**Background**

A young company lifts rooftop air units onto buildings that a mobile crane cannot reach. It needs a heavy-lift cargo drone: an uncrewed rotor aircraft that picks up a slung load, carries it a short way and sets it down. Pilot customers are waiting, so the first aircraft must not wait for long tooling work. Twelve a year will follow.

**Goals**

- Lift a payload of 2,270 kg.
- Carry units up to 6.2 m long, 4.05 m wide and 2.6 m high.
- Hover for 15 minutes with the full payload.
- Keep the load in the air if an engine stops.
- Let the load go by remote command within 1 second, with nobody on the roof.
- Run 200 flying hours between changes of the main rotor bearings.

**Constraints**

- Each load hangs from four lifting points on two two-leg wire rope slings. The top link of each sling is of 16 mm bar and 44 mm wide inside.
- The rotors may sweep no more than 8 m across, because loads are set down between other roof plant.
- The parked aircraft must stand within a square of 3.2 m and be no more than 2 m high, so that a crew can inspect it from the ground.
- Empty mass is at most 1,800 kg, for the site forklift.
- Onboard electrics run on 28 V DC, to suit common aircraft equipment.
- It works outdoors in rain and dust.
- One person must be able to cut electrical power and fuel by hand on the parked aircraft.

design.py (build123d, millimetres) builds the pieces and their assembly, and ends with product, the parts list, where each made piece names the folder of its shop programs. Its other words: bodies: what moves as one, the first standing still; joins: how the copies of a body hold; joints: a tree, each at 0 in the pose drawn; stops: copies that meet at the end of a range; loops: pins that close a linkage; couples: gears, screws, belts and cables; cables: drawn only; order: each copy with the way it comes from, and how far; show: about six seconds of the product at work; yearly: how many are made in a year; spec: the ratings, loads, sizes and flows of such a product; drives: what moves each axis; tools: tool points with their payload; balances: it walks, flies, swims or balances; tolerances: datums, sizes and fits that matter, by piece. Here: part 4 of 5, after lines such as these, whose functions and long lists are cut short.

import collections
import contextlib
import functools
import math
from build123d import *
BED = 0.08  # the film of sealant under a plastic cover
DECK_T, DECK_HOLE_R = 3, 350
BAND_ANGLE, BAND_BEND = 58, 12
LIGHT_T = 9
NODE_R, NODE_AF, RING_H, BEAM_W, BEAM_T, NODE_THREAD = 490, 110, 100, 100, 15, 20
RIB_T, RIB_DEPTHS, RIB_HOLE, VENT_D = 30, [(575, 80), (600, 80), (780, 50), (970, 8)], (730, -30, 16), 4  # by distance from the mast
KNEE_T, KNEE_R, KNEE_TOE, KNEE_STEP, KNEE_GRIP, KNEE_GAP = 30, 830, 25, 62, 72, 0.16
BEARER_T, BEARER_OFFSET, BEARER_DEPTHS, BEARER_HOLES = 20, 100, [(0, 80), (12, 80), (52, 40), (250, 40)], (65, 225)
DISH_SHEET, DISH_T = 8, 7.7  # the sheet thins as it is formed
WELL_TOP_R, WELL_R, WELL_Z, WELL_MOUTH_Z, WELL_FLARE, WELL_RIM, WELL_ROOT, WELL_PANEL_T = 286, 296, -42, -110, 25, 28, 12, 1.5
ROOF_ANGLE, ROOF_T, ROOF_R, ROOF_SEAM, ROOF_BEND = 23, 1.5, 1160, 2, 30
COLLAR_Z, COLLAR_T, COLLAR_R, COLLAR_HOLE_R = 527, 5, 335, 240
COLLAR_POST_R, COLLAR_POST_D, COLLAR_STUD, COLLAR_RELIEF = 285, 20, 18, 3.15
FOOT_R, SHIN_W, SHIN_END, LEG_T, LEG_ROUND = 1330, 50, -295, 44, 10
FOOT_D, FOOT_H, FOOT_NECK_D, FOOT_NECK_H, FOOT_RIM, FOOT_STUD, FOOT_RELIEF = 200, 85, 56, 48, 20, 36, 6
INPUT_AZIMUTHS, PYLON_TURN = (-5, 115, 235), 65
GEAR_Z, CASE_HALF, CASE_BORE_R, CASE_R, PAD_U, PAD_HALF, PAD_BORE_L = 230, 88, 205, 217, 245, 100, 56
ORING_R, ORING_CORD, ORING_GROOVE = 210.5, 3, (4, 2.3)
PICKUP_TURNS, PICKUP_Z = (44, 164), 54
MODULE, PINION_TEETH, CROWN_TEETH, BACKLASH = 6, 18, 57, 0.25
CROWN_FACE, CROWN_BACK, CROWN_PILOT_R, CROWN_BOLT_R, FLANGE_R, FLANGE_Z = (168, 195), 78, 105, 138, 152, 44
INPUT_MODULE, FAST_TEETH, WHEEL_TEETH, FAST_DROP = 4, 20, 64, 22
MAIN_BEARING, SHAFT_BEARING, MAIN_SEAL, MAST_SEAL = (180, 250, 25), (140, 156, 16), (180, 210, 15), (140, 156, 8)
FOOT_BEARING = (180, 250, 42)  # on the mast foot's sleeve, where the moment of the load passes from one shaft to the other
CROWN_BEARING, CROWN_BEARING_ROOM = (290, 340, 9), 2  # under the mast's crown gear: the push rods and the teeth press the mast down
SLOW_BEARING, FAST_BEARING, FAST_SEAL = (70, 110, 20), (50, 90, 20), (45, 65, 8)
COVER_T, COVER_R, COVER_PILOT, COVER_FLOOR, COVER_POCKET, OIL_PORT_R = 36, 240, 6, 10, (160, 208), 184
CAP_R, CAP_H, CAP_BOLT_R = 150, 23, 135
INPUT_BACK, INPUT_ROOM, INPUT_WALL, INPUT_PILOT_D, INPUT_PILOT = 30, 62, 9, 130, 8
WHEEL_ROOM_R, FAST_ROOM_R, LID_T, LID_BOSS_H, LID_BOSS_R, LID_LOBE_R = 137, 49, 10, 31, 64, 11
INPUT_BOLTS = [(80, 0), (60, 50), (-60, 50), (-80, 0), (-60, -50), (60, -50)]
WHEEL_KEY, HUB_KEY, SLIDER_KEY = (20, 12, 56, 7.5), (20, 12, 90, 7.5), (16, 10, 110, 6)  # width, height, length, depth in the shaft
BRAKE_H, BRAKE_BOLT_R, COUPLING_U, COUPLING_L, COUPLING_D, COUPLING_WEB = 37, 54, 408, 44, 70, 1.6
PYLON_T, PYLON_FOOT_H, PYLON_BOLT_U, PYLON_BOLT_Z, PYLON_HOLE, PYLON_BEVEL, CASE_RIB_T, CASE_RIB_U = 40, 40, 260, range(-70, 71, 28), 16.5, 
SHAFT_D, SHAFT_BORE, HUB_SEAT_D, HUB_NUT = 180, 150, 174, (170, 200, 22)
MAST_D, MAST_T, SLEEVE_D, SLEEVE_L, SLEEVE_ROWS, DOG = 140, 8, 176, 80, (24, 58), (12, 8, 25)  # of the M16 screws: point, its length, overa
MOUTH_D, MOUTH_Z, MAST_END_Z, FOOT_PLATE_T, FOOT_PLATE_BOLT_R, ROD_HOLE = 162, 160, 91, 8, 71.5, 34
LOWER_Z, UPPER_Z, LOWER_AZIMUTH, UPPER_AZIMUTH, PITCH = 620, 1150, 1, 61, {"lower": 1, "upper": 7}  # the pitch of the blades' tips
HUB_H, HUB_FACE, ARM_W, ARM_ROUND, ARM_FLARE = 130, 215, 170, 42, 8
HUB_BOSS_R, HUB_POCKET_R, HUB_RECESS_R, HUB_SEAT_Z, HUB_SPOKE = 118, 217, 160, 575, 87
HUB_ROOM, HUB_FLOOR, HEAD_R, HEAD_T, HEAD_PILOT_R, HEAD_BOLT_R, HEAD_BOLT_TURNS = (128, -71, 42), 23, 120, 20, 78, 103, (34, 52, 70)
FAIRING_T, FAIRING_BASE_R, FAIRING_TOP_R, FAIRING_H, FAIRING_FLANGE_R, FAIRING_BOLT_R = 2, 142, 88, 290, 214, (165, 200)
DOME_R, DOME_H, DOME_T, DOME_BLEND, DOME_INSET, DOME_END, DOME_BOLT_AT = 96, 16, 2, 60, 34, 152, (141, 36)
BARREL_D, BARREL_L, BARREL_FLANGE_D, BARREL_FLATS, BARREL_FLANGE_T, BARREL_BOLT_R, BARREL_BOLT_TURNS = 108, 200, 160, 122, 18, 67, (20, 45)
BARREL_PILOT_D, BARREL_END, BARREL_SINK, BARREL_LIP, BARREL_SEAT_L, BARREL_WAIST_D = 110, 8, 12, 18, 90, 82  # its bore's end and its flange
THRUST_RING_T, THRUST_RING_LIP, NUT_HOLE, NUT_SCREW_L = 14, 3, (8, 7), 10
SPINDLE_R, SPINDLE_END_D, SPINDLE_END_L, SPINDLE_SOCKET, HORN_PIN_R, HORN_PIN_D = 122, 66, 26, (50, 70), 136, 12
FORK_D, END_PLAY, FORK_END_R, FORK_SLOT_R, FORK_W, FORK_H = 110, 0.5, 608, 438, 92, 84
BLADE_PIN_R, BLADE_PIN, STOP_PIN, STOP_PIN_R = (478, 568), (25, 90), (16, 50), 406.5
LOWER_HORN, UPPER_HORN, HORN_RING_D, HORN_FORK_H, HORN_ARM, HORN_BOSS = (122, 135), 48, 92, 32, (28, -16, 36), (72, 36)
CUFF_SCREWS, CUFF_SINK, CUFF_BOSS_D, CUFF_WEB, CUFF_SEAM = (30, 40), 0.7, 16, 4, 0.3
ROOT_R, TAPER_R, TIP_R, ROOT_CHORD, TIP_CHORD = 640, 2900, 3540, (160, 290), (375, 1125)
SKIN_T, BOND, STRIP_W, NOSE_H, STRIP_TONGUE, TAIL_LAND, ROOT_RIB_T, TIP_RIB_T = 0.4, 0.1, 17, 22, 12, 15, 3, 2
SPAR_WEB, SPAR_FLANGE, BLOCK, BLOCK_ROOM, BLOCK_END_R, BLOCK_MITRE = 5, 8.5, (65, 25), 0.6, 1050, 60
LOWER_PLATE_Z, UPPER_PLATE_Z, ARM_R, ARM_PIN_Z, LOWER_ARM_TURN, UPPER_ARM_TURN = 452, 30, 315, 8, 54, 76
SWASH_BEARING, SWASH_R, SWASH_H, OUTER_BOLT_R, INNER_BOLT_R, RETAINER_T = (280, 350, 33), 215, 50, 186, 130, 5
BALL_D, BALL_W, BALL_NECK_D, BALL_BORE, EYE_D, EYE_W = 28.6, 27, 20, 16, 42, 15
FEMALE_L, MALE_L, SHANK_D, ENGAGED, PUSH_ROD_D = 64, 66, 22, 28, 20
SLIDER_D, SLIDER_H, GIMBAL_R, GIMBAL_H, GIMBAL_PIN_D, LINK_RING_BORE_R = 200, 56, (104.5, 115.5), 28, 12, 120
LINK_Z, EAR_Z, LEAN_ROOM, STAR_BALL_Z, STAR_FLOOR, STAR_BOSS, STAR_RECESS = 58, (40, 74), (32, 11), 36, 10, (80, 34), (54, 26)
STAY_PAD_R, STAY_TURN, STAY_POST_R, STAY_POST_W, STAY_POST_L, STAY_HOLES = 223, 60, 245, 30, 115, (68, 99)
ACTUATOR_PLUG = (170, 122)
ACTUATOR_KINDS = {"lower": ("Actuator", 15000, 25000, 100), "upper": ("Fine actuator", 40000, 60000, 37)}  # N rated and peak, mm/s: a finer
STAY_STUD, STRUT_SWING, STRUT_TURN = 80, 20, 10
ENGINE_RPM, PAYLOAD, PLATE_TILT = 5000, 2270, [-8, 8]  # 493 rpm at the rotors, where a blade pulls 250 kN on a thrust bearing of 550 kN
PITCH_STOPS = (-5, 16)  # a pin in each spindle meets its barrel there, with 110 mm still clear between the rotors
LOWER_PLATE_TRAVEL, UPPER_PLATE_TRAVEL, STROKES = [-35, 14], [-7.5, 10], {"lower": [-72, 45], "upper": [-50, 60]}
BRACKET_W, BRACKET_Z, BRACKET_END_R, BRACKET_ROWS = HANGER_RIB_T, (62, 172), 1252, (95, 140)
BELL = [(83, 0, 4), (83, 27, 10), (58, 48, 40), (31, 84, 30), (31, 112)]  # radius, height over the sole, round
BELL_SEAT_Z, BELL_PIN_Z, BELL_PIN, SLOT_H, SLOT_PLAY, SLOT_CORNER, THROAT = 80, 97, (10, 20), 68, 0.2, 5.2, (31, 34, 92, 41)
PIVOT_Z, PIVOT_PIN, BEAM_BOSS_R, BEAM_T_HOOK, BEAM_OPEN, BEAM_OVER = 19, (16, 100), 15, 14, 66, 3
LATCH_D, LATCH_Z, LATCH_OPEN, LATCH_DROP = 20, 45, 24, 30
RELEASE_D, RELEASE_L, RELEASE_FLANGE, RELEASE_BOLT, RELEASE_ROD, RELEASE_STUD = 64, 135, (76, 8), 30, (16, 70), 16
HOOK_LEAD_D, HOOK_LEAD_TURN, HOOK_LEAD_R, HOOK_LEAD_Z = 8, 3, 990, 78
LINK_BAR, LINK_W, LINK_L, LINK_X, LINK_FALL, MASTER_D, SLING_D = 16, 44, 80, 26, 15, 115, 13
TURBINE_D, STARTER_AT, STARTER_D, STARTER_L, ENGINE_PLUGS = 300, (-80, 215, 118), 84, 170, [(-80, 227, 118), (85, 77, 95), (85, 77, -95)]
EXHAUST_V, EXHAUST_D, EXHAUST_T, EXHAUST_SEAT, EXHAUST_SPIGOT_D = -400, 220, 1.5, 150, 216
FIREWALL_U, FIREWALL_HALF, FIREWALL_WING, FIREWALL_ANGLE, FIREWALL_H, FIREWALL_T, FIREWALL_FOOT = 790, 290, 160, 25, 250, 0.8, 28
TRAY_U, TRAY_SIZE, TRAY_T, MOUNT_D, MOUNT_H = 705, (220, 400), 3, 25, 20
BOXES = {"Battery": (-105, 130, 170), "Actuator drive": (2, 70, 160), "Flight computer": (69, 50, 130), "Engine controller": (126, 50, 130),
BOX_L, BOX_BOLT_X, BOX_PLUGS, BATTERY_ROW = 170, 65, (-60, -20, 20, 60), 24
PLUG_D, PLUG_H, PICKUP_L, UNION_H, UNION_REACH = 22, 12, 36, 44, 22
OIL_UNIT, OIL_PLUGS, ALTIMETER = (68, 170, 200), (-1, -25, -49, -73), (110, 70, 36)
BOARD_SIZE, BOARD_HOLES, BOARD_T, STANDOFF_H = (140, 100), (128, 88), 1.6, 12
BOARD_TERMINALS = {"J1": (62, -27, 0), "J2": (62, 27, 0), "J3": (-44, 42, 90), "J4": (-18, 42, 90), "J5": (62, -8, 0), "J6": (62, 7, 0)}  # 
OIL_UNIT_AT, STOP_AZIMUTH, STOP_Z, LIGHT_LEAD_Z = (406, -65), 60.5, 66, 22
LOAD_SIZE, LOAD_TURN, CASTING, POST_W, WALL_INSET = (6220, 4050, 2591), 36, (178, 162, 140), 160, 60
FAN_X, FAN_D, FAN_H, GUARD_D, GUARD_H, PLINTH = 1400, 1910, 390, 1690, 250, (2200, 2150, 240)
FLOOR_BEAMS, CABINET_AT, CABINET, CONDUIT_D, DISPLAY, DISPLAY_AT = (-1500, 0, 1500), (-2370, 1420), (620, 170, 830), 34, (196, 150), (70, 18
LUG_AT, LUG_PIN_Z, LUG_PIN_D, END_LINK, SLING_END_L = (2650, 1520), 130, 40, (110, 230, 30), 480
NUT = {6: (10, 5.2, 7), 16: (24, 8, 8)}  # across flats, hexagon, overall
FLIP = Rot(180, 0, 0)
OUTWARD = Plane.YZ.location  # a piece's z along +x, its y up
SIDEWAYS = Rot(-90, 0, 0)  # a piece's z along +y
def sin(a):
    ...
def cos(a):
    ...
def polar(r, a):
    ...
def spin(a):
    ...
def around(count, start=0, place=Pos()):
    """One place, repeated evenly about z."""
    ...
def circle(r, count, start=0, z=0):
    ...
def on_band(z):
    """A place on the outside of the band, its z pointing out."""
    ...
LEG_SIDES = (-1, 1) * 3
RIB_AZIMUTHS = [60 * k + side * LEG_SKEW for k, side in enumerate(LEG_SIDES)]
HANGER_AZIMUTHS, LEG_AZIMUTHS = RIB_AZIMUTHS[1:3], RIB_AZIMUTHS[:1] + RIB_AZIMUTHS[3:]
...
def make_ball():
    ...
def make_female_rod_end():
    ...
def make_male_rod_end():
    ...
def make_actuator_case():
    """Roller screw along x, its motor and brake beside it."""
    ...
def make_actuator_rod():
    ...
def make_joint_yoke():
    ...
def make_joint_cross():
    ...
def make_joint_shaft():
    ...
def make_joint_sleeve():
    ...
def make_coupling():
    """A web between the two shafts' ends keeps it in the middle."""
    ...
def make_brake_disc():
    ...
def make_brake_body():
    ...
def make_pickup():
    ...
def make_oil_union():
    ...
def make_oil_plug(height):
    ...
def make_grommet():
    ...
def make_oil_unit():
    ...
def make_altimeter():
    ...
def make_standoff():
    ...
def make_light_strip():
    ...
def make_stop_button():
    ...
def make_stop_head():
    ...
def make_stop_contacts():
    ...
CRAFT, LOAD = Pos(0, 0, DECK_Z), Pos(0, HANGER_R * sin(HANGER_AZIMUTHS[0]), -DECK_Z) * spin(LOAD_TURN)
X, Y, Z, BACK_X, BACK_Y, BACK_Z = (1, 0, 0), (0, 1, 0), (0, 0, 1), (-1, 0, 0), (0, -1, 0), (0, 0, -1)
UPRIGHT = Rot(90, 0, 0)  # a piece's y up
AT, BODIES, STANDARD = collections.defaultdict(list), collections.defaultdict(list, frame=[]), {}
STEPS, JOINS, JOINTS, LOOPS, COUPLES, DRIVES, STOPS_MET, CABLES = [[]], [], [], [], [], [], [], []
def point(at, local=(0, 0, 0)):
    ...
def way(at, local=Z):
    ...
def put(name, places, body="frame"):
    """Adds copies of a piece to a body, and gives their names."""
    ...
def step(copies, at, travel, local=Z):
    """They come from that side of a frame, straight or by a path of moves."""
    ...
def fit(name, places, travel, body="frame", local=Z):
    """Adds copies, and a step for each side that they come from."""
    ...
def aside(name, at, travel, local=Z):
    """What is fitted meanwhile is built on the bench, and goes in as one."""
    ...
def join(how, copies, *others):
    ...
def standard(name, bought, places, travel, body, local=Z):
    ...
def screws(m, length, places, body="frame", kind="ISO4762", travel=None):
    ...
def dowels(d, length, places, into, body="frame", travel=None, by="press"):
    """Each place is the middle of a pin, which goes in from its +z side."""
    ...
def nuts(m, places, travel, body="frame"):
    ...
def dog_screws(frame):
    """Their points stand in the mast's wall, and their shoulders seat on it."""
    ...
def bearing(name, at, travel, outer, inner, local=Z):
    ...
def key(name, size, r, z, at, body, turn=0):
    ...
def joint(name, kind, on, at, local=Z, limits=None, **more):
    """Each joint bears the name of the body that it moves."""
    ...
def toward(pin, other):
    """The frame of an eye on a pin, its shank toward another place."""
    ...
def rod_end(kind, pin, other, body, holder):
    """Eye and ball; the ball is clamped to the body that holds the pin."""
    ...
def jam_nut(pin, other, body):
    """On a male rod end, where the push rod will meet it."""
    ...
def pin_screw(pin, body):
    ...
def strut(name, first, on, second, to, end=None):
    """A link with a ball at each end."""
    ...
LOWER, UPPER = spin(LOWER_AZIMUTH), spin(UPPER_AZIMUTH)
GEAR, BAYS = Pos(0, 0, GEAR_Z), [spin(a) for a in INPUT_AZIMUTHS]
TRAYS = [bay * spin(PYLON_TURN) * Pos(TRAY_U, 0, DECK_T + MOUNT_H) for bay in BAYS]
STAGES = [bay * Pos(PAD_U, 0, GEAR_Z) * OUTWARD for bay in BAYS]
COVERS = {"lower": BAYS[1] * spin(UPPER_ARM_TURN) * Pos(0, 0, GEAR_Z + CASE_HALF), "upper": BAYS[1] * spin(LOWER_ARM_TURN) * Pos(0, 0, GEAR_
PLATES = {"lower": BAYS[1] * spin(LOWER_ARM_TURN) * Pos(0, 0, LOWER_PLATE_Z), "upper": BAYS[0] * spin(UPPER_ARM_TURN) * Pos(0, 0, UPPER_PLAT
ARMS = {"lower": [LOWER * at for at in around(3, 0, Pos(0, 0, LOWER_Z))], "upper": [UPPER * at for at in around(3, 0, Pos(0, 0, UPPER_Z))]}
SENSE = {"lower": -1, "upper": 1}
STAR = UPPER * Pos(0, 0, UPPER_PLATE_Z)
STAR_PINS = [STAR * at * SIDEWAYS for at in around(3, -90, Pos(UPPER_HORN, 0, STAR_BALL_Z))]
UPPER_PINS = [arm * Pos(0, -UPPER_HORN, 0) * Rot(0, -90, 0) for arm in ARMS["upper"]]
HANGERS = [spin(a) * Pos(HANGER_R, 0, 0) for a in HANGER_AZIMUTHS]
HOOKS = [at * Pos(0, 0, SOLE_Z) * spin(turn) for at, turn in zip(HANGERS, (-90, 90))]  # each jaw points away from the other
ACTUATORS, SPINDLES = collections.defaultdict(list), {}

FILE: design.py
def build_hull():
    """One weldment, painted after welding."""
    pan = fit("Hull pan", Pos(), 0)
    rails = [fit("Rail", bay, 60) for bay in BAYS]
    for rail, before in zip(rails, rails[-1:] + rails):
        join("weld", rail, pan, before)
    legs, hangers = ([spin(a) * UPRIGHT for a in azimuths] for azimuths in (LEG_AZIMUTHS, HANGER_AZIMUTHS))
    nodes = put("Ring node", [at * Pos(0, 0, -RING_H) * FLIP if side < 0 else at for at, side in zip(circle(NODE_R, 6), LEG_SIDES)])
    step(nodes, Pos(), 40, BACK_Z)
    beams = fit("Ring beam", RING_BEAMS, RING_H + 10, local=BACK_Z)
    ribs = fit("Floor rib", legs, RING_H + 10, local=BACK_Y) + fit("Hanger rib", hangers, RING_H + 10, local=BACK_Y)
    bearers = fit("Engine bearer", [bay * at * UPRIGHT for bay in BAYS for at in BEARERS], RING_H + 10, local=BACK_Y)
    knees = fit("Leg knee", legs, 120, local=BACK_X) + fit("Hanger knee", hangers, 120, local=BACK_X)
    brackets = fit("Hanger bracket", hangers, 80, local=(sin(BAND_ANGLE), -cos(BAND_ANGLE), 0))
    join("weld", nodes + beams + ribs + bearers + knees + brackets, pan)
    join("weld", brackets, rails[1])
    for k, node in enumerate(nodes):
        join("weld", [beams[k], beams[k - 1]], [node])
        join("weld", [bearers[k]], [beams[k - 2 * (k % 2)]])
    for a, rib, knee in zip(LEG_AZIMUTHS + HANGER_AZIMUTHS, ribs, knees):
        join("weld", [rib], [nodes[RIB_AZIMUTHS.index(a)]])
        join("weld", [knee], rails[(a - INPUT_AZIMUTHS[0] + 60) // 120 % 3])
    seats = [at * Pos(0, 0, DECK_T) for at in DISH_HOLES] + [bay * Pos(FIREWALL_U, 0, 0) * at * FLIP for bay in BAYS for at in FIREWALL_HOLES]
    join("press", standard("Clinch nut M5", "CLINCH M5", seats, 6, "frame"), pan)
    join("glue", fit("Light strip", Pos(), 40, local=BACK_Z), pan)  # with silicone
    for leg in map(spin, LEG_AZIMUTHS):
        fit("Leg", leg * UPRIGHT, 60, local=X)
        screws(12, 100, [leg * at * Pos(0, 0, -DECK_T - KNEE_GAP - KNEE_GRIP) * FLIP for at in LEG_HOLES])
        foot = leg * Pos(FOOT_R, 0, SHIN_END)
        join("glue", fit("Foot", foot, FOOT_STUD + 4, local=BACK_Z), fit("Sole", foot * Pos(0, 0, -FOOT_H), 20, local=BACK_Z))


def build_crown(rotor, shaft):
    """Each crown gear has a gap over each pinion."""
    body, side = f"{rotor} rotor", BAYS[0] * GEAR * (FLIP if rotor == "upper" else Pos())
    crown = fit("Crown gear", side * Pos(0, 0, CROWN_BACK) * FLIP, 450 if rotor == "lower" else 100, body, BACK_Z)
    dowels(12, 30, [side * at * Pos(0, 0, CROWN_ROOT) for at in CROWN_DOWELS], crown + shaft, body)
    length, face = (80, SKIRT_Z) if rotor == "lower" else (30, FLANGE_Z)
    screws(12, length, [side * at * Pos(0, 0, face) * FLIP for at in CROWN_BOLTS], body)
    return crown


def build_cover(rotor, case, shaft):
    cover, body = COVERS[rotor], f"{rotor} rotor"
    fit("O-ring", cover * Pos(0, 0, ORING_CORD / 2 - ORING_GROOVE[1]), 420)
    with aside(f"{rotor} rotor's cover", cover, 420):
        casting = fit("Case cover", cover, 0)
        rings = bearing("Main bearing", cover, 40, "frame", body)
        join("press", rings[0], casting)
        join("press", rings[1], shaft)
        if rotor == "upper":
            back = cover * Pos(0, 0, CROWN_BACK - CASE_HALF)
            step(put("Crown bearing shaft washer", back, body) + put("Crown bearing housing washer", back), back, 20, BACK_Z)
        fit("Stay post", cover * STAY_POST_AT, 20)
        screws(10, 45, cover * Pos(STAY_POST_R, 0, 11) * FLIP)
        fit("Breather" if rotor == "lower" else "Drain plug", cover * OIL_PORT, 40)
    screws(8, 35, [cover * at * Pos(0, 0, COVER_T - 16) for at in COVER_BOLTS])
    cap = cover * Pos(0, 0, MAIN_BEARING[2])
    join("snap", fit("Circlip", cap, 400, body), shaft)
    with aside(f"{rotor} rotor's seal cap", cap, 400):
        join("press", fit("Seal cap", cap, 0), fit("Main seal", cap * Pos(0, 0, CAP_H) * FLIP, 20, local=BACK_Z))
    screws(8, 30, [cap * at * Pos(0, 0, CAP_H - 9) for at in CAP_BOLTS])


def build_input(k, crowns):
    stage, slow, fast = STAGES[k], f"pinion {k + 1}", f"input {k + 1}"
    quick, lid_at = stage * Pos(*FAST_AT), stage * Pos(0, 0, INPUT_L)
    with aside(f"input case {k + 1}", stage, 90):
        case = fit("Input case", stage, 0)
        inboard = bearing("Pinion bearing", stage * Pos(0, 0, INPUT_BACK - SLOW_BEARING[2]), 90, "frame", slow)
        pinion = fit("Pinion", stage, 130, slow, BACK_Z)
    screws(12, 40, [stage * Pos(*at, INPUT_BACK - 13) for at in INPUT_BOLTS])
    with aside(f"fast pinion {k + 1}", quick, 90):  # its bearing is pressed on here, and slides into the case
        driver = fit("Fast pinion", quick, 0, fast)
        outer, inner = bearing("Input bearing", quick * Pos(0, 0, INPUT_BACK - FAST_BEARING[2]), 30, "frame", fast, BACK_Z)
        join("press", inner, driver)
    join("glue", outer, case)  # with retaining compound
    key("Wheel key", WHEEL_KEY, SLOW_BEARING[0] / 2, INPUT_BACK + INPUT_ROOM / 2, stage, slow)
    wheel = fit("Input wheel", stage * Pos(0, 0, INPUT_BACK), 90, slow)
    join("press", wheel, pinion)
    dowels(8, 24, [lid_at * at * Pos(0, 0, -2) for at in LID_DOWELS], case)
    with aside(f"input lid {k + 1}", stage, 100):
        lid = fit("Input lid", lid_at, 0)
        outboard = bearing("Pinion bearing", lid_at, 30, "frame", slow, BACK_Z), bearing("Input bearing", quick * Pos(0, 0, INPUT_L), 30, "frame", fast, BACK_Z)
        join("press", fit("Input seal", quick * Pos(0, 0, INPUT_L + LID_BOSS_H) * FLIP, 12, local=BACK_Z), lid)
    screws(8, 25, [lid_at * at * Pos(0, 0, LID_T) for at in LID_BOLTS])
    join("press", inboard[0], case)
    join("press", outboard[0][0] + outboard[1][0], lid)
    join("press", inboard[1] + outboard[0][1], pinion)
    join("glue", outboard[1][1], driver)  # with retaining compound
    fit("Oil union", [lid_at * at for at in LID_PORTS], 20)
    if k == 0:
        brake = quick * Pos(0, 0, INPUT_L + LID_BOSS_H)
        step(put("Brake body", brake) + put("Brake disc", brake, fast), brake, 70)
        screws(6, 50, [lid_at * at * Pos(0, 0, LID_BOSS_H + BRAKE_H) for at in BRAKE_BOLTS])
    fit("Coupling", quick * Pos(0, 0, COUPLING_U - PAD_U), COUPLING_L, fast)
    joint(slow, "hinge", "frame", stage)
    joint(fast, "hinge", "frame", quick)
    COUPLES.append({"follows": slow, "drive": "lower rotor", "ratio": -CROWN_TEETH / PINION_TEETH, "between": pinion + crowns[0]})
    COUPLES.append({"follows": fast, "drive": slow, "ratio": -WHEEL_TEETH / FAST_TEETH, "between": driver + wheel})
    if k == 0:
        COUPLES.append({"follows": "upper rotor", "drive": slow, "ratio": PINION_TEETH / CROWN_TEETH, "between": crowns[1] + pinion})


def build_swash_ring(rotor, inner):
    plate, body = PLATES[rotor], f"{rotor} swash ring"
    under = plate * Pos(0, 0, -SWASH_BEARING[2] / 2)
    ring = fit("Swash ring", plate, 0, body)
    rings = bearing("Swash bearing", under, 30, body, inner, BACK_Z)
    join("press", rings[0], ring)
    fit("Outer retainer", under * Pos(0, 0, -RETAINER_T), 20, body, BACK_Z)
    screws(6, 16, [under * at * Pos(0, 0, -RETAINER_T) * FLIP for at in OUTER_BOLTS], body)
    return rings[1]


def build_lower_swashplate():
    """A keyed slider on the rotor shaft drives the link ring through a gimbal ring."""
    centre = LOWER * Pos(0, 0, LOWER_PLATE_Z)
    gimbal, under = centre * spin(HUB_SPOKE), centre * Pos(0, 0, -SWASH_BEARING[2] / 2 - RETAINER_T)
    key("Slider key", SLIDER_KEY, SHAFT_D / 2, SLIDER_KEY_Z, LOWER, "lower rotor", HUB_SPOKE)
    with aside("lower swashplate", centre, 320):
        race = build_swash_ring("lower", "link ring")
        with aside("gimbal", centre, 50):
            fit("Slider", gimbal, 0, "slider")
            ring = fit("Gimbal ring", gimbal, SLIDER_H, "gimbal ring")
            dowels(GIMBAL_PIN_D, 24, [gimbal * at for at in around(2, 90, Pos(GIMBAL_R[1] - 12.5, 0, 0) * OUTWARD)], ring, "gimbal ring")
            links = fit("Link ring", centre, 60, "link ring")
            dowels(GIMBAL_PIN_D, 32, [gimbal * at for at in around(2, 0, Pos(SWASH_BEARING[0] / 2 - 16.5, 0, 0) * OUTWARD)], links, "link ring")
        join("press", race, links)
        fit("Inner retainer", under, 30, "link ring", BACK_Z)
        screws(6, 16, [under * at * FLIP for at in INNER_BOLTS], "link ring")
    joint("slider", "slide", "lower rotor", centre, Z, LOWER_PLATE_TRAVEL)
    joint("gimbal ring", "hinge", "slider", gimbal, Y, PLATE_TILT)
    joint("link ring", "hinge", "gimbal ring", gimbal, X, PLATE_TILT)
    joint("lower swash ring", "hinge", "link ring", centre)


def build_upper_swashplate():
    """A telescopic universal joint in the mast's foot centres and drives the star."""
    plate, top = UPPER * Pos(0, 0, MOUTH_Z - FOOT_PLATE_T), STAR * Pos(0, 0, SWASH_BEARING[2] / 2)
    with aside("foot plate", plate, 170, BACK_Z):
        fit("Foot plate", plate, 0, "upper rotor")
        parts = put("Joint sleeve", plate, "upper rotor") + put("Joint shaft", STAR, "joint shaft") + put("Joint cross", STAR, "joint cross") + put("Joint yoke", STAR, "star")
        step(parts, plate, 20, BACK_Z)
        screws(6, 16, [plate * at * Pos(0, 0, FOOT_PLATE_T) for at in JOINT_BOLTS], "upper rotor")
    screws(6, 20, [plate * at * FLIP for at in FOOT_PLATE_BOLTS], "upper rotor")
    with aside("upper swashplate", STAR, 150, BACK_Z):
        race = build_swash_ring("upper", "star")
        join("press", race, fit("Star", STAR, 70, "star", BACK_Z))
        fit("Inner retainer", top, 50, "star")
        screws(6, 16, [top * at * Pos(0, 0, RETAINER_T) for at in INNER_BOLTS], "star")
        for k, (pin, horn) in enumerate(zip(STAR_PINS, UPPER_PINS)):
            step(rod_end("Male", pin, horn, f"push rod {k + 1}", "star"), STAR, 50)
            pin_screw(pin, "star")
            jam_nut(pin, horn, f"push rod {k + 1}")
    screws(6, 16, [STAR * at * Pos(0, 0, -STAR_BOSS[1]) * FLIP for at in JOINT_BOLTS], "star")
    joint("joint shaft", "slide", "upper rotor", STAR, Z, UPPER_PLATE_TRAVEL)
    joint("joint cross", "hinge", "joint shaft", STAR, Y, PLATE_TILT)
    joint("star", "hinge", "joint cross", STAR, X, PLATE_TILT)
    joint("upper swash ring", "hinge", "star", STAR)


def build_controls(rotor):
    """Three actuators reach past the gear case from the far cover; a stay keeps the ring from turning."""
    ring, plate, near = f"{rotor} swash ring", PLATES[rotor], COVERS[rotor]
    far, (kind, rated, peak, speed) = COVERS["upper" if rotor == "lower" else "lower"], ACTUATOR_KINDS[rotor]
    ears = [far * at * SIDEWAYS for at in around(3, 0, Pos(ARM_R, 0, COVER_T / 2))]
    for k, pin in enumerate(plate * at * UPRIGHT for at in around(3, 0, Pos(ARM_R, 0, ARM_PIN_Z))):
        ear, name = min(ears, key=lambda at: (at.position - pin.position).length), f"{rotor} actuator {k + 1}"
        out, along = Vector(pin.position.X, pin.position.Y).normalized(), (pin.position - ear.position).normalized()
        base = Plane(ear.position, along, along.cross(out)).location
        case, rod = put(f"{kind} case", base, name + " case"), put(f"{kind} rod", toward(pin, ear), name)
        step(case + rod + put(f"{kind} ball", ear) + put(f"{kind} ball", pin, ring), base, 60, Y)
        pin_screw(ear, "frame")
        pin_screw(pin, ring)
        strut(name + " case", ear, "frame", pin, ring, name)
        joint(name, "slide", name + " case", base, X, STROKES[rotor])
        DRIVES.append({"joint": name, "by": case + rod, "rated": rated, "peak": peak, "speed": speed, "brake": True})
        ACTUATORS[rotor].append((name, base))
    name = f"{rotor} stay"
    post = near * STAY_POST_AT * Pos((STAY_POST_W + BALL_W) / 2, 0, STAY_HOLES[rotor == "lower"]) * OUTWARD
    pad = plate * spin(STAY_TURN) * Pos(STAY_PAD_R + BALL_W / 2, 0, ARM_PIN_Z) * OUTWARD
    middle = toward(post, pad) * Pos(((pad.position - post.position).length + STAY_STUD) / 2, 0, 0) * OUTWARD
    with aside(name, post, 50):
        standard("Stay stud", f"ROD M16x{STAY_STUD}", middle, 0, name)
        for pin, other, holder in ((post, pad, "frame"), (pad, post, ring)):
            nut = toward(pin, other) * Pos(FEMALE_L + NUT[16][1], 0, 0) * OUTWARD * FLIP
            nuts(16, nut, 40, name)
            step(rod_end("Female", pin, other, name, holder), nut, 40)
    for pin, holder in ((post, "frame"), (pad, ring)):
        screws(16, 50, pin * Pos(0, 0, BALL_W / 2), holder)
    strut(name, post, "frame", pad, ring)


def build_gearbox():
    joint("lower rotor", "hinge", "frame", GEAR)
    joint("upper rotor", "hinge", "frame", GEAR)
    foot = fit("Mast foot", UPPER * GEAR * FLIP, 0, "upper rotor")
    mast = fit("Mast", UPPER * Pos(0, 0, MAST_BOTTOM), SLEEVE_L + 10, "upper rotor")
    dog_screws(UPPER * Pos(0, 0, MAST_BOTTOM))
    lower_crown = build_crown("upper", foot)
    seated = GEAR * Pos(0, 0, SKIRT_Z)
    join("press", fit("Foot bearing inner ring", seated, MAST_TOP - GEAR_Z, "upper rotor"), foot)
    with aside("rotor shaft", GEAR, MAST_TOP - GEAR_Z):
        shaft = fit("Rotor shaft", LOWER * GEAR, 0, "lower rotor")
        upper_crown = build_crown("lower", shaft)
        join("press", fit("Foot bearing outer ring", seated, FOOT_BEARING[2] + 10, "lower rotor", BACK_Z), shaft)
        outer, inner = bearing("Mast bearing", GEAR * Pos(0, 0, SHAFT_SEATS[1]), 70, "lower rotor", "upper rotor")
        join("press", outer, shaft)
        join("glue", inner, mast)
        join("press", fit("Mast seal", Pos(0, 0, SHAFT_TOP) * FLIP, 12, "lower rotor", BACK_Z), shaft)
    case = fit("Gear case", BAYS[0] * GEAR, 2 * CASE_HALF + 60, local=BACK_Z)
    build_cover("lower", case, shaft)
    build_cover("upper", case, foot)
    for bay in BAYS:
        fit("Pylon", bay * spin(PYLON_TURN) * UPRIGHT, 50, local=X)
        screws(16, 65, [bay * spin(PYLON_TURN) * Pos(PYLON_BOLT_U, PYLON_T / 2, GEAR_Z + z) * SIDEWAYS for z in PYLON_BOLT_Z])
    fit("Speed pickup", [BAYS[0] * spin(a) * Pos(CASE_R, 0, GEAR_Z + PICKUP_Z) * OUTWARD for a in PICKUP_TURNS], 24)
    build_lower_swashplate()
    build_upper_swashplate()
    for rotor in SENSE:
        build_controls(rotor)
    for k in range(3):
        build_input(k, (upper_crown, lower_crown))


def build_tray(k):
    tray = TRAYS[k]
    fit("Rubber buffer", [tray * at * Pos(0, 0, -MOUNT_H) for at in MOUNT_HOLES], 20)
    nuts(6, [tray * at * Pos(0, 0, -MOUNT_H - DECK_T) * FLIP for at in MOUNT_HOLES], 20)
    with aside(f"tray {k + 1}", tray, 320):
        fit("Tray", tray, 0)
        for name, (y, _, _) in BOXES.items():
            fit(name, tray * Pos(0, y, TRAY_T), 20)
        screws(6, 12, [tray * Pos(0, y) * at * FLIP for y, _, _ in BOXES.values() for at in BOX_HOLES])
    screws(6, 8, [tray * at * Pos(0, 0, TRAY_T) for at in MOUNT_HOLES])


def build_bays():
    stop = spin(STOP_AZIMUTH) * on_band(STOP_Z)
    screws(NODE_THREAD, 80, [bay * spin(PYLON_TURN) * Pos(NODE_R, 0, DECK_T + PYLON_FOOT_H) for bay in BAYS])
    fit("Radar altimeter", ALTIMETER_PLACE, 20)
    screws(6, 12, [ALTIMETER_PLACE * at * Pos(0, 0, -DECK_T) * FLIP for at in ALTIMETER_HOLES])
    fit("Standoff", [BOARD * at * Pos(0, 0, -STANDOFF_H) for at in BOARD_POSTS], 10)
    fit("Switch board", BOARD, 20)
    screws(3, 6, [BOARD * at * Pos(0, 0, BOARD_T) for at in BOARD_POSTS])
    fit("Grommet", [bay * DECK_PORT for bay in BAYS[:2]], 10)
    step(put("Stop button", stop) + put("Stop button head", stop), stop, 20)
    fit("Stop button nut", stop * Pos(0, 0, -DECK_T - 0.16) * FLIP, 14)
    fit("Stop button contacts", stop, 10, local=BACK_Z)
    for k, bay in enumerate(BAYS):
        fit("Oil unit", bay * Pos(*OIL_UNIT_AT, DECK_T), [(0, -40, 0), (0, 0, 360)])
        for at, length, under in zip(OIL_HOLES, (120, 12), (RING_H, 0)):
            screws(6, length, bay * Pos(*OIL_UNIT_AT, -under) * at * FLIP)
        engine = put("Engine", bay * ENGINE_AT) + put("Engine shaft", STAGES[k] * Pos(*FAST_AT, COUPLING_U + COUPLING_L / 2 - PAD_U), f"input {k + 1}")
        step(engine, bay, [(COUPLING_L, 0, 0), (0, 0, 360)])
        screws(10, 60, [bay * at * Pos(0, 0, -BEARER_DEPTHS[-1][1]) * FLIP for at in ENGINE_HOLES])
        exhaust = bay * Pos(*EXHAUST_AT, ENGINE_Z + EXHAUST_SEAT) * spin(math.degrees(math.atan2(*EXHAUST_AT[::-1])))
        stack = fit("Exhaust stack", exhaust, 30)
        join("clamp", fit("Exhaust clamp", exhaust * spin(180), 110), stack, engine[:1])
        if k == 0:  # all three engines drive both rotors, and the rating is what they give each rotor together; the brake is for the ground
            DRIVES.append({"joint": "lower rotor", "by": engine, "rated": 11000, "peak": 12500, "speed": round(6 * ENGINE_RPM / RATIO), "brake": True})
    for k, bay in enumerate(BAYS):
        fit("Fuel cell", bay, 300)
        screws(6, 12, [bay * at * FLIP for at in TANK_HOLES])
        fit("Firewall", bay * Pos(FIREWALL_U, 0, DECK_T), 320)
        screws(5, 8, [bay * Pos(FIREWALL_U, 0, DECK_T + FIREWALL_T) * at for at in FIREWALL_HOLES], kind="ISO7380")
        build_tray(k)
    fit("Collar post", [bay * spin(PYLON_TURN) * Pos(COLLAR_POST_R, 0, PYLON_TOP) for bay in BAYS], COLLAR_STUD + 4)
    fit("Mast collar", BAYS[0] * Pos(0, 0, COLLAR_Z), MAST_TOP - COLLAR_Z + 10)
    screws(8, 20, [bay * spin(PYLON_TURN) * Pos(COLLAR_POST_R, 0, COLLAR_Z + COLLAR_T) for bay in BAYS])


def grip_frame(rotor, k):
    return ARMS[rotor][k] * Rot(SENSE[rotor] * PITCH[rotor], 0, 0)


def build_grip(rotor, k, horn):
    """The blade's pull goes from spindle to nut, thrust bearing, thrust ring, barrel and hub."""
    head, blade = f"{rotor} rotor", f"{rotor} blade {k + 1}"
    fixed, grip = ARMS[rotor][k] * OUTWARD, grip_frame(rotor, k)
    spindle_at, inboard = grip * (FLIP if rotor == "lower" else Pos()) * OUTWARD, HUB_FACE - BARREL_END
    with aside(f"{rotor} grip {k + 1}", fixed, 140):
        barrel = fit("Barrel", fixed * Pos(0, 0, HUB_FACE), 0, head)
        outer = fit("Outer pitch bearing", fixed * Pos(0, 0, HUB_FACE + BARREL_SEATS[1]), 70, head)
        join("press", fit("Pitch seal", fixed * Pos(0, 0, SEAL_END_R) * FLIP, 32, head, BACK_Z) + outer, barrel)
        SPINDLES[blade] = spindle = fit("Spindle", spindle_at, 300, blade)
        inner = bearing("Pitch bearing", fixed * Pos(0, 0, inboard), 130, head, blade, BACK_Z)
        join("press", inner[0], barrel)
        join("press", inner[1], spindle)
        fit("Thrust ring", fixed * Pos(0, 0, inboard - THRUST_RING_T), 90, head, BACK_Z)
        thrust = fixed * Pos(0, 0, NUT_FACE_R)
        step(put("Thrust bearing shaft washer", thrust, blade) + put("Thrust bearing housing washer", thrust, head), thrust, 80, BACK_Z)
        stop = dowels(*STOP_PIN, [spindle_at * STOP_PIN_AT * Pos(0, 0, -STOP_PIN[1] / 2)], spindle, blade)
        nut = spindle_at * Pos(0, 0, NUT_FACE_R) * FLIP
        fit("Spindle nut", nut, 50, blade)
        screws(6, NUT_SCREW_L, nut * NUT_SCREW, blade, "ISO4026")
        if rotor == "upper":
            stub = fit("Horn stub", spindle_at, SPINDLE_SOCKET[1] + 4, blade, BACK_Z)
            dowels(HORN_PIN_D, 60, [grip * Pos(HORN_PIN_R, 0, 0)], spindle + stub, blade)
    screws(16, 55, [fixed * at * Pos(0, 0, HUB_FACE + BARREL_FLANGE_T) for at in BARREL_BOLTS], head)
    if rotor == "upper":
        dowels(HORN_PIN_D, 70, [grip * Pos(STUB_PINS[0], 0, 0)], horn + stub, blade, by="glue")  # slid in with retaining compound, and shut in by the hub's floor and dome
    else:
        dowels(HORN_PIN_D, 90, [grip * Pos(HORN_PIN_R, 0, 0)], horn + spindle, blade)
    limits = [angle - PITCH[rotor] for angle in PITCH_STOPS]
    joint(blade, "hinge", head, grip, (SENSE[rotor], 0, 0), limits)
    STOPS_MET.extend({"joint": blade, "at": limit, "between": stop + barrel} for limit in limits)


def build_lower_head():
    head, top = "lower rotor", LOWER * Pos(0, 0, LOWER_TOP)
    for k in range(3):
        key("Hub key", HUB_KEY, HUB_SEAT_D / 2, HUB_KEY_Z, LOWER, head, HUB_SPOKE + 120 * k)
    fit("Lower hub", ARMS["lower"][0], 520, head)
    fit("Hub nut", top, 360, head)
    for k, arm in enumerate(ARMS["lower"]):
        blade, link = f"lower blade {k + 1}", f"pitch link {k + 1}"
        high, low = arm * Pos(*LOWER_HORN, 0) * Rot(0, -90, 0), arm * Pos(*LOWER_HORN, LOWER_PLATE_Z + LINK_Z - LOWER_Z) * Rot(0, 90, 0)
        with aside(f"lower horn {k + 1}", arm, 220):
            horn = fit("Lower horn", arm, 0, blade)
            step(rod_end("Male", high, low, link, blade), arm, 50, BACK_Z)
            pin_screw(high, blade)
            nuts(16, toward(low, high) * Pos(FEMALE_L + NUT[16][1], 0, 0) * OUTWARD * FLIP, 40, link)
            step(rod_end("Female", low, high, link, "link ring"), arm, 30, BACK_Z)
        build_grip("lower", k, horn)
        pin_screw(low, "link ring")
        strut(link, low, "link ring", high, blade)
    fit("Mast fairing", top, 360, head)
    screws(6, 12, [top * at * Pos(0, 0, FAIRING_T) for at in FAIRING_BOLTS], head, "ISO7380")


def build_upper_head():
    head, hub, neck = "upper rotor", ARMS["upper"][0], UPPER * Pos(0, 0, MAST_TOP)
    with aside("upper hub", neck, SLEEVE_L + 10):
        flange = fit("Mast head", neck, 0, head)
        dowels(12, 2 * HEAD_T, [neck * at * Pos(0, 0, HEAD_T) for at in HEAD_DOWELS], flange, head)
        fit("Upper hub", hub, 30, head)
        screws(12, 45, [neck * at * FLIP for at in HEAD_BOLTS], head)
    dog_screws(neck * FLIP)
    for k, (low, high) in enumerate(zip(STAR_PINS, UPPER_PINS)):
        blade, rod = f"upper blade {k + 1}", f"push rod {k + 1}"
        with aside(f"upper horn {k + 1}", hub, PUSH_ROD_L + 140):
            horn = fit("Upper horn", ARMS["upper"][k], 0, blade)
            step(rod_end("Male", high, low, rod, blade), hub, 50, BACK_Z)
            pin_screw(high, blade)
            jam_nut(high, low, rod)
            fit("Push rod", toward(low, high) * Pos(MALE_L - ENGAGED, 0, 0) * OUTWARD, ENGAGED + 4, rod, BACK_Z)
        strut(rod, low, "star", high, blade)
        build_grip("upper", k, horn)
    fit("Hub dome", hub * Pos(0, 0, HUB_H / 2), 20, head)
    screws(5, 10, [hub * at * Pos(0, 0, HUB_H / 2 + DOME_T) for at in DOME_BOLTS], head, "ISO7380")


def build_shells():
    for k, bay in enumerate(BAYS):
        with aside(f"roof {k + 1}", bay, [(0, 0, 28), (900, 0, 0)]):
            fit("Roof panel", bay, 0)
            fit("Aerial", bay * AERIAL_HOLE_AT * Pos(0, 0, ROOF_T), 20)
            nuts(16, bay * AERIAL_HOLE_AT * Pos(0, 0, -0.06) * FLIP, 20)
        screws(5, 8, [bay * at * Pos(0, 0, ROOF_T) for at in RAIL_HOLES + COLLAR_HOLES], kind="ISO7380")
    bed = Pos(0, 0, -BED)
    panel = bed * Pos(0, 0, WELL_Z - WELL_PANEL_T)
    with aside("dish", Pos(), 200, BACK_Z):
        join("glue", fit("Dish", bed * FLIP, 0), fit("Well panel", panel, 100, local=BACK_Z))
        fit("Camera", panel * CAMERA_AT, 100, local=BACK_Z)
        screws(4, 14, [bed * CAMERA_AT * at * Pos(0, 0, WELL_Z + DISH_T) for at in CAMERA_HOLES])
    screws(5, 14, [at * Pos(0, 0, -DISH_T - 2 * BED) * FLIP for at in DISH_HOLES], kind="ISO7380")

def build_blade(rotor, k):
    """The lower rotor's blades are the mirror of the upper's: the pieces that have no twist are the same, turned over."""
    body, arm, grip, hand = f"{rotor} blade {k + 1}", ARMS[rotor][k], grip_frame(rotor, k), rotor.capitalize()
    root = grip * Pos(ROOT_R, 0, 0)
    ahead = root * (FLIP if rotor == "lower" else Pos())
    rib_at = root * Pos(-BOND - ROOT_RIB_T / 2, 0, 0) * spin(180 * (rotor == "lower")) * OUTWARD * Pos(0, 0, -ROOT_RIB_T / 2)
    fit("Arm fairing", arm, FORK_END_R - HUB_FACE + 10, f"{rotor} rotor", X)
    screws(4, 10, [arm * at for at in SHOULDER_SCREWS], f"{rotor} rotor", "ISO10642")
    with aside(body, grip, FORK_END_R - FORK_SLOT_R + 10, X):
        spar = fit("Spar", grip, 0, body)
        blocks = fit("Root block", [grip * side * Pos(0, SPAR_WEB / 2 + BOND, 0) * SIDEWAYS for side in (Pos(), FLIP)], SPAR_W, body)
        cores = fit("Fore core", ahead, 20, body, Y) + fit(f"{hand} aft core", root, 20, body, (0, -SENSE[rotor], 0))
        nose = fit("Nose strip", ahead * Pos(0, skin_edges(0)[0], 0) * spin(NOSE_SWEEP), 20, body, Y)
        tip = fit("Tip rib", ahead, 20, body, X)
        skins = fit(f"{hand} top skin", root, 20, body) + fit(f"{hand} bottom skin", root * FLIP, 20, body)
        rib = fit("Root rib", rib_at, ROOT_R - FORK_SLOT_R, body, (0, 0, -SENSE[rotor]))
        join("glue", blocks + rib, spar)
        join("glue", skins, spar, cores, nose, tip)
        join("glue", skins[:1], skins[1:])
    dowels(*BLADE_PIN, [grip * Pos(r, 0, 0) * SIDEWAYS for r in BLADE_PIN_R], SPINDLES[body], body)
    for half in (grip, grip * FLIP):
        fit("Cuff half", half, 110, body, Y)
        for at, length in zip(CUFF_SEATS, CUFF_SCREWS):
            screws(5, length, half * at, body, "ISO10642")


def build_hook(k):
    """The load tips the beam's tail against the latch. The actuator lifts the latch, the load pulls the beam open, and a hand shuts it again."""
    beam, latch, link = (f"{name} {k + 1}" for name in ("load beam", "latch", "sling link"))
    hanger, hook, top = HANGERS[k], HOOKS[k], HANGERS[k] * Pos(0, 0, BRACKET_Z[1])
    pivot, hung = hook * Pos(0, 0, PIVOT_Z), hook * Pos(LINK_X, 0, LINK_TOP)
    with aside(f"hanger {k + 1}", hook, 130, BACK_Z):
        bell = fit("Hook bell", hook, 0)
        fit("Hanger", hanger, 40)
        dowels(*BELL_PIN, [hook * at for at in around(2, 0, Pos(BELL[-1][0] - BELL_PIN[1] / 2, 0, BELL_PIN_Z) * OUTWARD)], bell)
        with aside(beam, hook, 80, BACK_Z):
            bar = fit("Load beam", pivot * UPRIGHT, 0, beam)
            rings = put("Sling link", hung * spin(90), link) + put("Master ring", hung * Pos(0, 0, -LINK_L), link)
            step(rings, hook, 60, (cos(30), 0, sin(30)))
        dowels(*PIVOT_PIN, [pivot * SIDEWAYS], bell, travel=2 * BELL[0][0])
    fit("Dog screw", [hanger * at * Pos(0, 0, DOG[2] - DOG[1]) for at in HANGER_DOGS], DOG[2] + 4)
    with aside(latch, top, LATCH_L + LATCH_DROP + 10):
        actuator = put("Release actuator", top) + put("Release shaft", top * Pos(0, 0, -LATCH_DROP), latch)
        step(actuator, top, 0)
        fit("Latch", hook * Pos(0, 0, LATCH_Z), RELEASE_STUD + 4, latch, BACK_Z)
    screws(6, 20, [top * at * Pos(0, 0, RELEASE_FLANGE[1]) for at in RELEASE_BOLTS])
    joint(latch, "slide", "frame", top, Z, [0, LATCH_OPEN])
    joint(beam, "hinge", "frame", pivot, Y, [-BEAM_OVER, BEAM_OPEN], after={latch: LATCH_OPEN}, holds_by="load")
    joint(link, "slide", "frame", hung, (sin(LINK_FALL), 0, -cos(LINK_FALL)), [0, 400], after={latch: LATCH_OPEN, beam: BEAM_OPEN}, loose=True)
    STOPS_MET.extend({"joint": beam, "at": limit, "between": bar + bell} for limit in (BEAM_OPEN, -BEAM_OVER))
    DRIVES.append({"joint": latch, "by": actuator, "rated": 4000, "peak": 6000, "speed": 55})


def build_load():
    """The air unit hangs by four slings, two from each hook."""
    _, width, height = LOAD_SIZE
    wall = LOAD * Pos(CABINET_AT[0], WALL_INSET + 12 - width / 2, CABINET_AT[1])
    fans = [LOAD * Pos(x, 0, height + PLINTH[2]) for x in (-FAN_X, FAN_X)]
    parts = put("Air unit", LOAD) + put("Fan stack", fans) + put("Fan guard", [at * Pos(0, 0, FAN_H) for at in fans])
    parts += put("Control box", wall) + put("Display", wall * Pos(DISPLAY_AT[0], -CABINET[1], DISPLAY_AT[1]))
    for x, y in ((-1, -1), (-1, 1), (1, -1), (1, 1)):
        foot, k = (LOAD * Pos(x * LUG_AT[0], y * LUG_AT[1], height - 20)).position, int(x < 0)
        ring = (HOOKS[k] * Pos(LINK_X, 0, LINK_TOP - LINK_L - MASTER_D + 1.5 * LINK_BAR)).position
        run = ring - foot - Vector(0, 0, LUG_PIN_Z)
        lug = Pos(foot) * spin(math.degrees(math.atan2(run.Y, run.X)))
        end = lug * Pos(0, 0, LUG_PIN_Z) * Rot(0, run.get_angle(Vector(Z)), 0) * Pos(0, 0, -LUG_PIN_D / 2)
        parts += put("Lifting lug", lug) + put("Sling end", end)
        join("linked", parts[-1:], parts[-2:-1])
        CABLES.append({"d": SLING_D, "finish": "stainless steel", "through": [["frame", point(end, (0, 0, SLING_END_L)), way(end)], [f"sling link {k + 1}", point(Pos(ring)), way(end)]]})
    step(parts, Pos(), 100, BACK_X)


build_hull()
with aside("gearbox", Pos(), 200):
    build_gearbox()
build_bays()
build_lower_head()
build_upper_head()
build_shells()
for k in range(2):
    build_hook(k)
for rotor in SENSE:
    for k in range(3):
        build_blade(rotor, k)
build_load()


# ---------------------------------------------------------------- cables and hoses
POWER, SIGNAL, HOSE = "#d8641e plastic", "black rubber", "#2c4f86 plastic"


def lead(d, finish, *stations):
    """From plug to plug, each a frame whose z points out of it, by way of places between; (body, frame) where that isn't the hull."""
    stations = [s if isinstance(s, tuple) else ("frame", s) for s in stations]
    spots = [at.position for _, at in stations]
    legs = [(b - a).normalized() for a, b in zip(spots, spots[1:])]
    ways = [way(stations[0][1]), *[way(Pos(), tuple((a + b).normalized())) for a, b in zip(legs, legs[1:])], way(stations[-1][1], BACK_Z)]
    CABLES.append({"d": d, "finish": finish, "through": [[body, point(at), along] for (body, at), along in zip(stations, ways)]})


def via(frame, *spots):
    return [frame * Pos(*spot) for spot in spots]


def arc(frame, r, z, start, end):
    count = max(round(abs(end - start) / 20), 1)
    return via(frame, *[(*polar(r, start + (end - start) * k / count), z) for k in range(count + 1)])


def plug(k, name, index, row=0):
    y, _, height = BOXES[name]
    return TRAYS[k % 3] * Pos(BOX_PLUGS[index], y + row * BATTERY_ROW, TRAY_T + height + PLUG_H)


def arch(d, finish, start, end):
    span = end.position - start.position
    lead(d, finish, start, Pos((start.position + end.position) / 2 + Vector(0, 0, span.length / 2 + 8)), end)


def through_deck(k, x, y):
    return via(BAYS[k] * DECK_PORT, (x, y, 30), (x, y, 0))


def terminal(name):
    x, y, turn = BOARD_TERMINALS[name]
    return BOARD * Pos(x, y, BOARD_T + 5) * spin(turn) * Pos(5, 0, 0) * OUTWARD


def wire_bay(k):
    bay, side, engine = BAYS[k], BAYS[k] * spin(PYLON_TURN), BAYS[k] * ENGINE_AT
    generator, control, fuel = (engine * Pos(*at) * SIDEWAYS for at in ENGINE_PLUGS)
    outlet, pump = (bay * at * OUTWARD * FLIP for at in TANK_PORTS)
    lower, upper = (min(ACTUATORS[rotor], key=lambda item: (item[1].position - TRAYS[k].position).length) for rotor in SENSE)
    lead(18, POWER, generator, *via(side, (605, -210, 296)), plug(k, "Battery", 0, -1))
    arch(16, POWER, plug(k, "Battery", 3, -1), plug(k, "Actuator drive", 3))
    for first, second, index in (("Actuator drive", "Flight computer", 2), ("Flight computer", "Engine controller", 3), ("Engine controller", "Radio", 2)):
        arch(7, SIGNAL, plug(k, first, index), plug(k, second, index))
    for index, (name, base), spots in ((0, lower, [(610, -25, 270), (520, -90, 294)]), (1, upper, [(645, 15, 296), (570, 45, 250), (510, 90, 176)])):
        lead(12, POWER, plug(k, "Actuator drive", index), *via(side, *spots), (name + " case", base * Pos(*ACTUATOR_PLUG) * SIDEWAYS))
    lead(8, SIGNAL, plug(k, "Engine controller", 0), *via(side, (635, 95, 290), (640, -20, 330), (665, -200, 325)), *via(bay, (660, 400, 280)), control)
    lead(6, POWER, plug(k, "Battery", 2, -1), *via(side, (725, -180, 245), (720, -250, 180), (730, -305, 85)), pump)
    lead(12, HOSE, outlet, *via(bay, (590, 500, 34), (640, 420, 52), (680, 330, 70)), fuel)
    lead(5, SIGNAL, plug(k, "Radio", 3), *via(side, (750, 172, 220)), BAYS[(k + 1) % 3] * AERIAL_HOLE_AT * Pos(0, 0, ROOF_T - 14) * FLIP)
    lead(14, POWER, plug(k, "Battery", 0, 1), *via(side, (600, -70, 330)), *arc(side, 485, 390, 8, 88), *via(side * spin(120), (600, -190, 350), (680, -145, 290)), plug(k + 1, "Battery", 1, -1))
    lead(7, SIGNAL, plug(k, "Flight computer", 1), *via(side, (668, 62, 270), (655, 60, 335), (590, 130, 345)), *arc(side, 520, 338, 28, 124), *via(side * spin(120), (590, 165, 290)), plug(k + 1, "Radio", 0))
    if k < len(PICKUP_TURNS):
        pickup = BAYS[0] * spin(PICKUP_TURNS[k]) * Pos(CASE_R + PICKUP_L, 0, GEAR_Z + PICKUP_Z) * OUTWARD
        lead(5, SIGNAL, pickup, pickup * Pos(0, 0, 200), *via(side, (530, -130, 325), (580, 0, 325), (620, 130, 270), (670, 135, 230)), plug(k, "Engine controller", 1))


def wire_oil(k):
    """Each unit sucks its input case dry, and feeds the pinion's bore and the fast mesh."""
    bay, side = BAYS[k], BAYS[k - 1] * spin(PYLON_TURN)
    *ports, supply = (bay * Pos(OIL_UNIT_AT[0], OIL_UNIT_AT[1] + y, DECK_T + OIL_UNIT[2] + PLUG_H) for y in OIL_PLUGS)
    ways = [(404, -36, 284)], [(383, 42, 240), (396, -22, 312)], [(386, 70, 335), (400, -50, 340)]
    for union, spots, port in zip(LID_PORTS, ways, ports):
        lead(10, HOSE, STAGES[k] * Pos(0, 0, INPUT_L) * union * Pos(0, UNION_REACH, UNION_H - 10) * SIDEWAYS, *via(bay, *spots), port)
    lead(6, POWER, plug(k - 1, "Battery", 1, 1), *via(side, (660, -55, 300), (560, 10, 345)), *arc(side, 470, 362, 14, 28), *via(bay, (409, -146, 290)), supply)


def wire_hooks_and_sensors():
    side, port = BAYS[0] * spin(PYLON_TURN), BAYS[0] * DECK_PORT
    down = [through_deck(0, *polar(8, a)) for a in (0, 90, 180, 270)]
    lead(8, POWER, plug(0, "Battery", 2, 1), *via(side, (692, -100, 262), (605, -108, 235), (556, -165, 130)), *down[0], *via(port, (26, -8, -22)), terminal("J1"))
    lead(6, SIGNAL, plug(0, "Flight computer", 0), *via(side, (612, 56, 205), (570, -20, 130), (540, -130, 80)), *down[1], *via(port, (16, 30, -34), (70, 46, -30)), terminal("J2"))
    lead(5, POWER, STAGES[0] * Pos(*FAST_AT, INPUT_L + LID_BOSS_H + 24) * SIDEWAYS * Pos(0, 0, LID_BOSS_R), *via(BAYS[0], (396, 210, 270), (396, 330, 170)), *down[2], terminal("J5"))
    strip = spin(STOP_AZIMUTH) * Pos(BEND_R, 0, BAND_BEND + DECK_T) * Rot(0, 90 - BAND_ANGLE, 0) * Pos(BAND_BEND + DECK_T + LIGHT_T / 2, 0, 0)
    lead(3, POWER, strip, *via(spin(STOP_AZIMUTH) * on_band(LIGHT_LEAD_Z), (0, 0, -1.5), (0, 0, -12)), *via(spin(STOP_AZIMUTH), (980, 0, 16), (820, 0, 9), (600, -20, 9), (555, -100, 30)), *down[3][1:], terminal("J6"))
    lead(6, SIGNAL, spin(STOP_AZIMUTH) * on_band(STOP_Z) * Pos(0, 0, -47) * FLIP, *via(spin(STOP_AZIMUTH), (960, 0, 150), (850, -20, 225)), *via(side, (800, -75, 245)), plug(0, "Battery", 3, 1))
    side = BAYS[1] * spin(PYLON_TURN)
    lead(5, SIGNAL, plug(1, "Flight computer", 0), *via(side, (615, 60, 215), (570, -20, 130), (540, -130, 80)), *through_deck(1, 0, 0), ALTIMETER_PLACE * Pos(ALTIMETER[0] / 2, 0, ALTIMETER[2] / 2) * OUTWARD)
    side = BAYS[2] * spin(PYLON_TURN)
    lead(3, SIGNAL, CAMERA_AT * Pos(0, 0, WELL_Z - WELL_PANEL_T), *via(side * spin(-30), (202, 0, -30), (240, 0, -30), (290, 0, -28), (335, 0, 6), (420, 0, 24)), *via(side, (540, -110, 60), (585, -20, 120), (612, 55, 205)), plug(2, "Flight computer", 0))
    for k, (name, r) in enumerate((("J3", 740), ("J4", 716))):
        ribs = [at for a in HANGER_AZIMUTHS[:k + 1] for at in via(spin(a), *[(RIB_HOLE[0], y, RIB_HOLE[1] + 6 * k - 3) for y in (-130, -60, -35, 35, 60)])]
        deck = via(HOOK_LEADS[k], (780, 50, -26), (HOOK_LEAD_R - 30, 0, -14), (HOOK_LEAD_R, 0, 0), (HOOK_LEAD_R + 12, 0, 30), (1050, 0, 84))
        band = via(HOOK_LEADS[k] * on_band(HOOK_LEAD_Z), (0, 0, -14), (0, 0, 12))
        plug_at = HANGERS[k] * Pos(0, RELEASE_D / 2 + PLUG_H, BRACKET_Z[1] + RELEASE_L / 2) * SIDEWAYS
        lead(5, SIGNAL, terminal(name), *via(spin(30), (r, 26 * k - 14, -28)), *ribs, *deck, *band, *via(HANGERS[k], (-30, 66, 84), (0, 74, 190)), plug_at)


# Three 28 V buses, each fed by one starter-generator (200 A) and backed by a 30 Ah battery with its contactor and fuses, are tied in a ring.
# Each bus feeds a two-channel servo drive (2 x 80 A, 130 A peak: one actuator of each swashplate, with brake, resolver and stroke sensor in
# the same cable) and through it a flight computer (1 A), an engine controller (3 A) and a radio with its aerial (1 A); also the boost pump and
# shut-off valve of its fuel cell (4 A). Each also feeds one oil unit (pump 12 A, fan 8 A). The computers vote over a data ring.
# The speed pickups go to engine controllers 1 and 2, the altimeter to computer 2, the camera to computer 3.
# The switch board takes 28 V, 32 A from bus 1 on J1 and its orders from computer 1 on J2. It works both hook releases together (J3, J4: 14 A each),
# the rotor brake (J5: 2 A) and the rim light (J6: 2 A). The stop button opens the contactors, which cuts the drives and shuts the fuel valves.
# Thin wires in the ties take its two contacts to all three batteries, whose contactors open only when one contact opens and the other closes.
# For a start they close only after a press and release has worked both contacts at each battery, which finds a broken wire.
# A stop by radio goes to the engine controllers, which shut off their engines' fuel; the computers let it through on the ground only.
for k in range(3):
    wire_bay(k)
    wire_oil(k)
wire_hooks_and_sensors()


def copies(name, piece):
    return [CRAFT * at * piece for at in AT[name]]


if __name__ == "__main__":
    assembly = Compound(children=[
        *copies("Hull pan", make_hull_pan()),  # Hull pan
        *copies("Rail", make_rail()),  # Rail
        *copies("Ring node", make_ring_node()),  # Ring node
        *copies("Ring beam", make_ring_beam()),  # Ring beam
        *copies("Floor rib", make_floor_rib()),  # Floor rib
        *copies("Engine bearer", make_engine_bearer()),  # Engine bearer
        *copies("Leg knee", make_leg_knee()),  # Leg knee
        *copies("Hanger rib", make_hanger_rib()),  # Hanger rib
        *copies("Hanger knee", make_hanger_knee()),  # Hanger knee
        *copies("Hanger bracket", make_hanger_bracket()),  # Hanger bracket
        *copies("Light strip", make_light_strip()),  # Light strip
        *copies("Leg", make_leg()),  # Leg
        *copies("Foot", make_foot()),  # Foot
        *copies("Sole", make_sole()),  # Sole
        *copies("Mast foot", make_mast_foot()),  # Mast foot
        *copies("Mast", make_mast()),  # Mast
        *copies("Dog screw", make_dog_screw()),  # Dog screw
        *copies("Crown gear", make_crown_gear()),  # Crown gear
        *copies("Rotor shaft", make_rotor_shaft()),  # Rotor shaft
        *copies("Foot bearing outer ring", make_outer_ring(*FOOT_BEARING)),  # Foot bearing outer ring
        *copies("Foot bearing inner ring", make_inner_ring(*FOOT_BEARING)),  # Foot bearing inner ring
        *copies("Mast bearing outer ring", make_outer_ring(*SHAFT_BEARING)),  # Mast bearing outer ring
        *copies("Mast bearing inner ring", make_inner_ring(*SHAFT_BEARING)),  # Mast bearing inner ring
        *copies("Mast seal", make_seal(*MAST_SEAL)),  # Mast seal
        *copies("Gear case", make_gear_case()),  # Gear case
        *copies("O-ring", make_o_ring()),  # O-ring
        *copies("Case cover", make_case_cover()),  # Case cover
        *copies("Main bearing outer ring", make_outer_ring(*MAIN_BEARING)),  # Main bearing outer ring
        *copies("Main bearing inner ring", make_inner_ring(*MAIN_BEARING)),  # Main bearing inner ring
        *copies("Crown bearing shaft washer", make_shaft_washer(*CROWN_BEARING)),  # Crown bearing shaft washer
        *copies("Crown bearing housing washer", make_housing_washer(*CROWN_BEARING)),  # Crown bearing housing washer
        *copies("Stay post", make_stay_post()),  # Stay post
        *copies("Breather", make_oil_plug(24)),  # Breather
        *copies("Circlip", make_circlip()),  # Circlip
        *copies("Seal cap", make_seal_cap()),  # Seal cap
        *copies("Main seal", make_seal(*MAIN_SEAL)),  # Main seal
        *copies("Drain plug", make_oil_plug(10)),  # Drain plug
        *copies("Pylon", make_pylon()),  # Pylon
        *copies("Speed pickup", make_pickup()),  # Speed pickup
        *copies("Slider key", make_key(*SLIDER_KEY)),  # Slider key
        *copies("Swash ring", make_swash_ring()),  # Swash ring
        *copies("Swash bearing outer ring", make_outer_ring(*SWASH_BEARING)),  # Swash bearing outer ring
        *copies("Swash bearing inner ring", make_inner_ring(*SWASH_BEARING)),  # Swash bearing inner ring
        *copies("Outer retainer", make_outer_retainer()),  # Outer retainer
        *copies("Slider", make_slider()),  # Slider
        *copies("Gimbal ring", make_gimbal_ring()),  # Gimbal ring
        *copies("Link ring", make_link_ring()),  # Link ring
        *copies("Inner retainer", make_inner_retainer()),  # Inner retainer
        *copies("Foot plate", make_foot_plate()),  # Foot plate
        *copies("Joint sleeve", make_joint_sleeve()),  # Joint sleeve
        *copies("Joint shaft", make_joint_shaft()),  # Joint shaft
        *copies("Joint cross", make_joint_cross()),  # Joint cross
        *copies("Joint yoke", make_joint_yoke()),  # Joint yoke
        *copies("Star", make_star()),  # Star
        *copies("Male rod end", make_male_rod_end()),  # Male rod end
        *copies("Male rod end ball", make_ball()),  # Male rod end ball
        *copies("Actuator case", make_actuator_case()),  # Actuator case
        *copies("Actuator rod", make_actuator_rod()),  # Actuator rod
        *copies("Actuator ball", make_ball()),  # Actuator ball
        *copies("Fine actuator case", make_actuator_case()),  # Fine actuator case
        *copies("Fine actuator rod", make_actuator_rod()),  # Fine actuator rod
        *copies("Fine actuator ball", make_ball()),  # Fine actuator ball
        *copies("Female rod end", make_female_rod_end()),  # Female rod end
        *copies("Female rod end ball", make_ball()),  # Female rod end ball
        *copies("Input case", make_input_case()),  # Input case
        *copies("Pinion bearing outer ring", make_outer_ring(*SLOW_BEARING)),  # Pinion bearing outer ring
        *copies("Pinion bearing inner ring", make_inner_ring(*SLOW_BEARING)),  # Pinion bearing inner ring
        *copies("Input bearing outer ring", make_outer_ring(*FAST_BEARING)),  # Input bearing outer ring
        *copies("Input bearing inner ring", make_inner_ring(*FAST_BEARING)),  # Input bearing inner ring
        *copies("Pinion", make_pinion()),  # Pinion
        *copies("Wheel key", make_key(*WHEEL_KEY)),  # Wheel key
        *copies("Input wheel", make_input_wheel()),  # Input wheel
        *copies("Fast pinion", make_fast_pinion()),  # Fast pinion
        *copies("Input lid", make_input_lid()),  # Input lid
        *copies("Input seal", make_seal(*FAST_SEAL)),  # Input seal
        *copies("Oil union", make_oil_union()),  # Oil union
        *copies("Brake body", make_brake_body()),  # Brake body
        *copies("Brake disc", make_brake_disc()),  # Brake disc
        *copies("Coupling", make_coupling()),  # Coupling
        *copies("Radar altimeter", make_altimeter()),  # Radar altimeter
        *copies("Standoff", make_standoff()),  # Standoff
        *copies("Switch board", make_switch_board()),  # Switch board
        *copies("Grommet", make_grommet()),  # Grommet
        *copies("Stop button", make_stop_button()),  # Stop button
        *copies("Stop button head", make_stop_head()),  # Stop button head
        *copies("Stop button nut", make_ring(22, 29, 6)),  # Stop button nut
        *copies("Stop button contacts", make_stop_contacts()),  # Stop button contacts
        *copies("Oil unit", make_oil_unit()),  # Oil unit
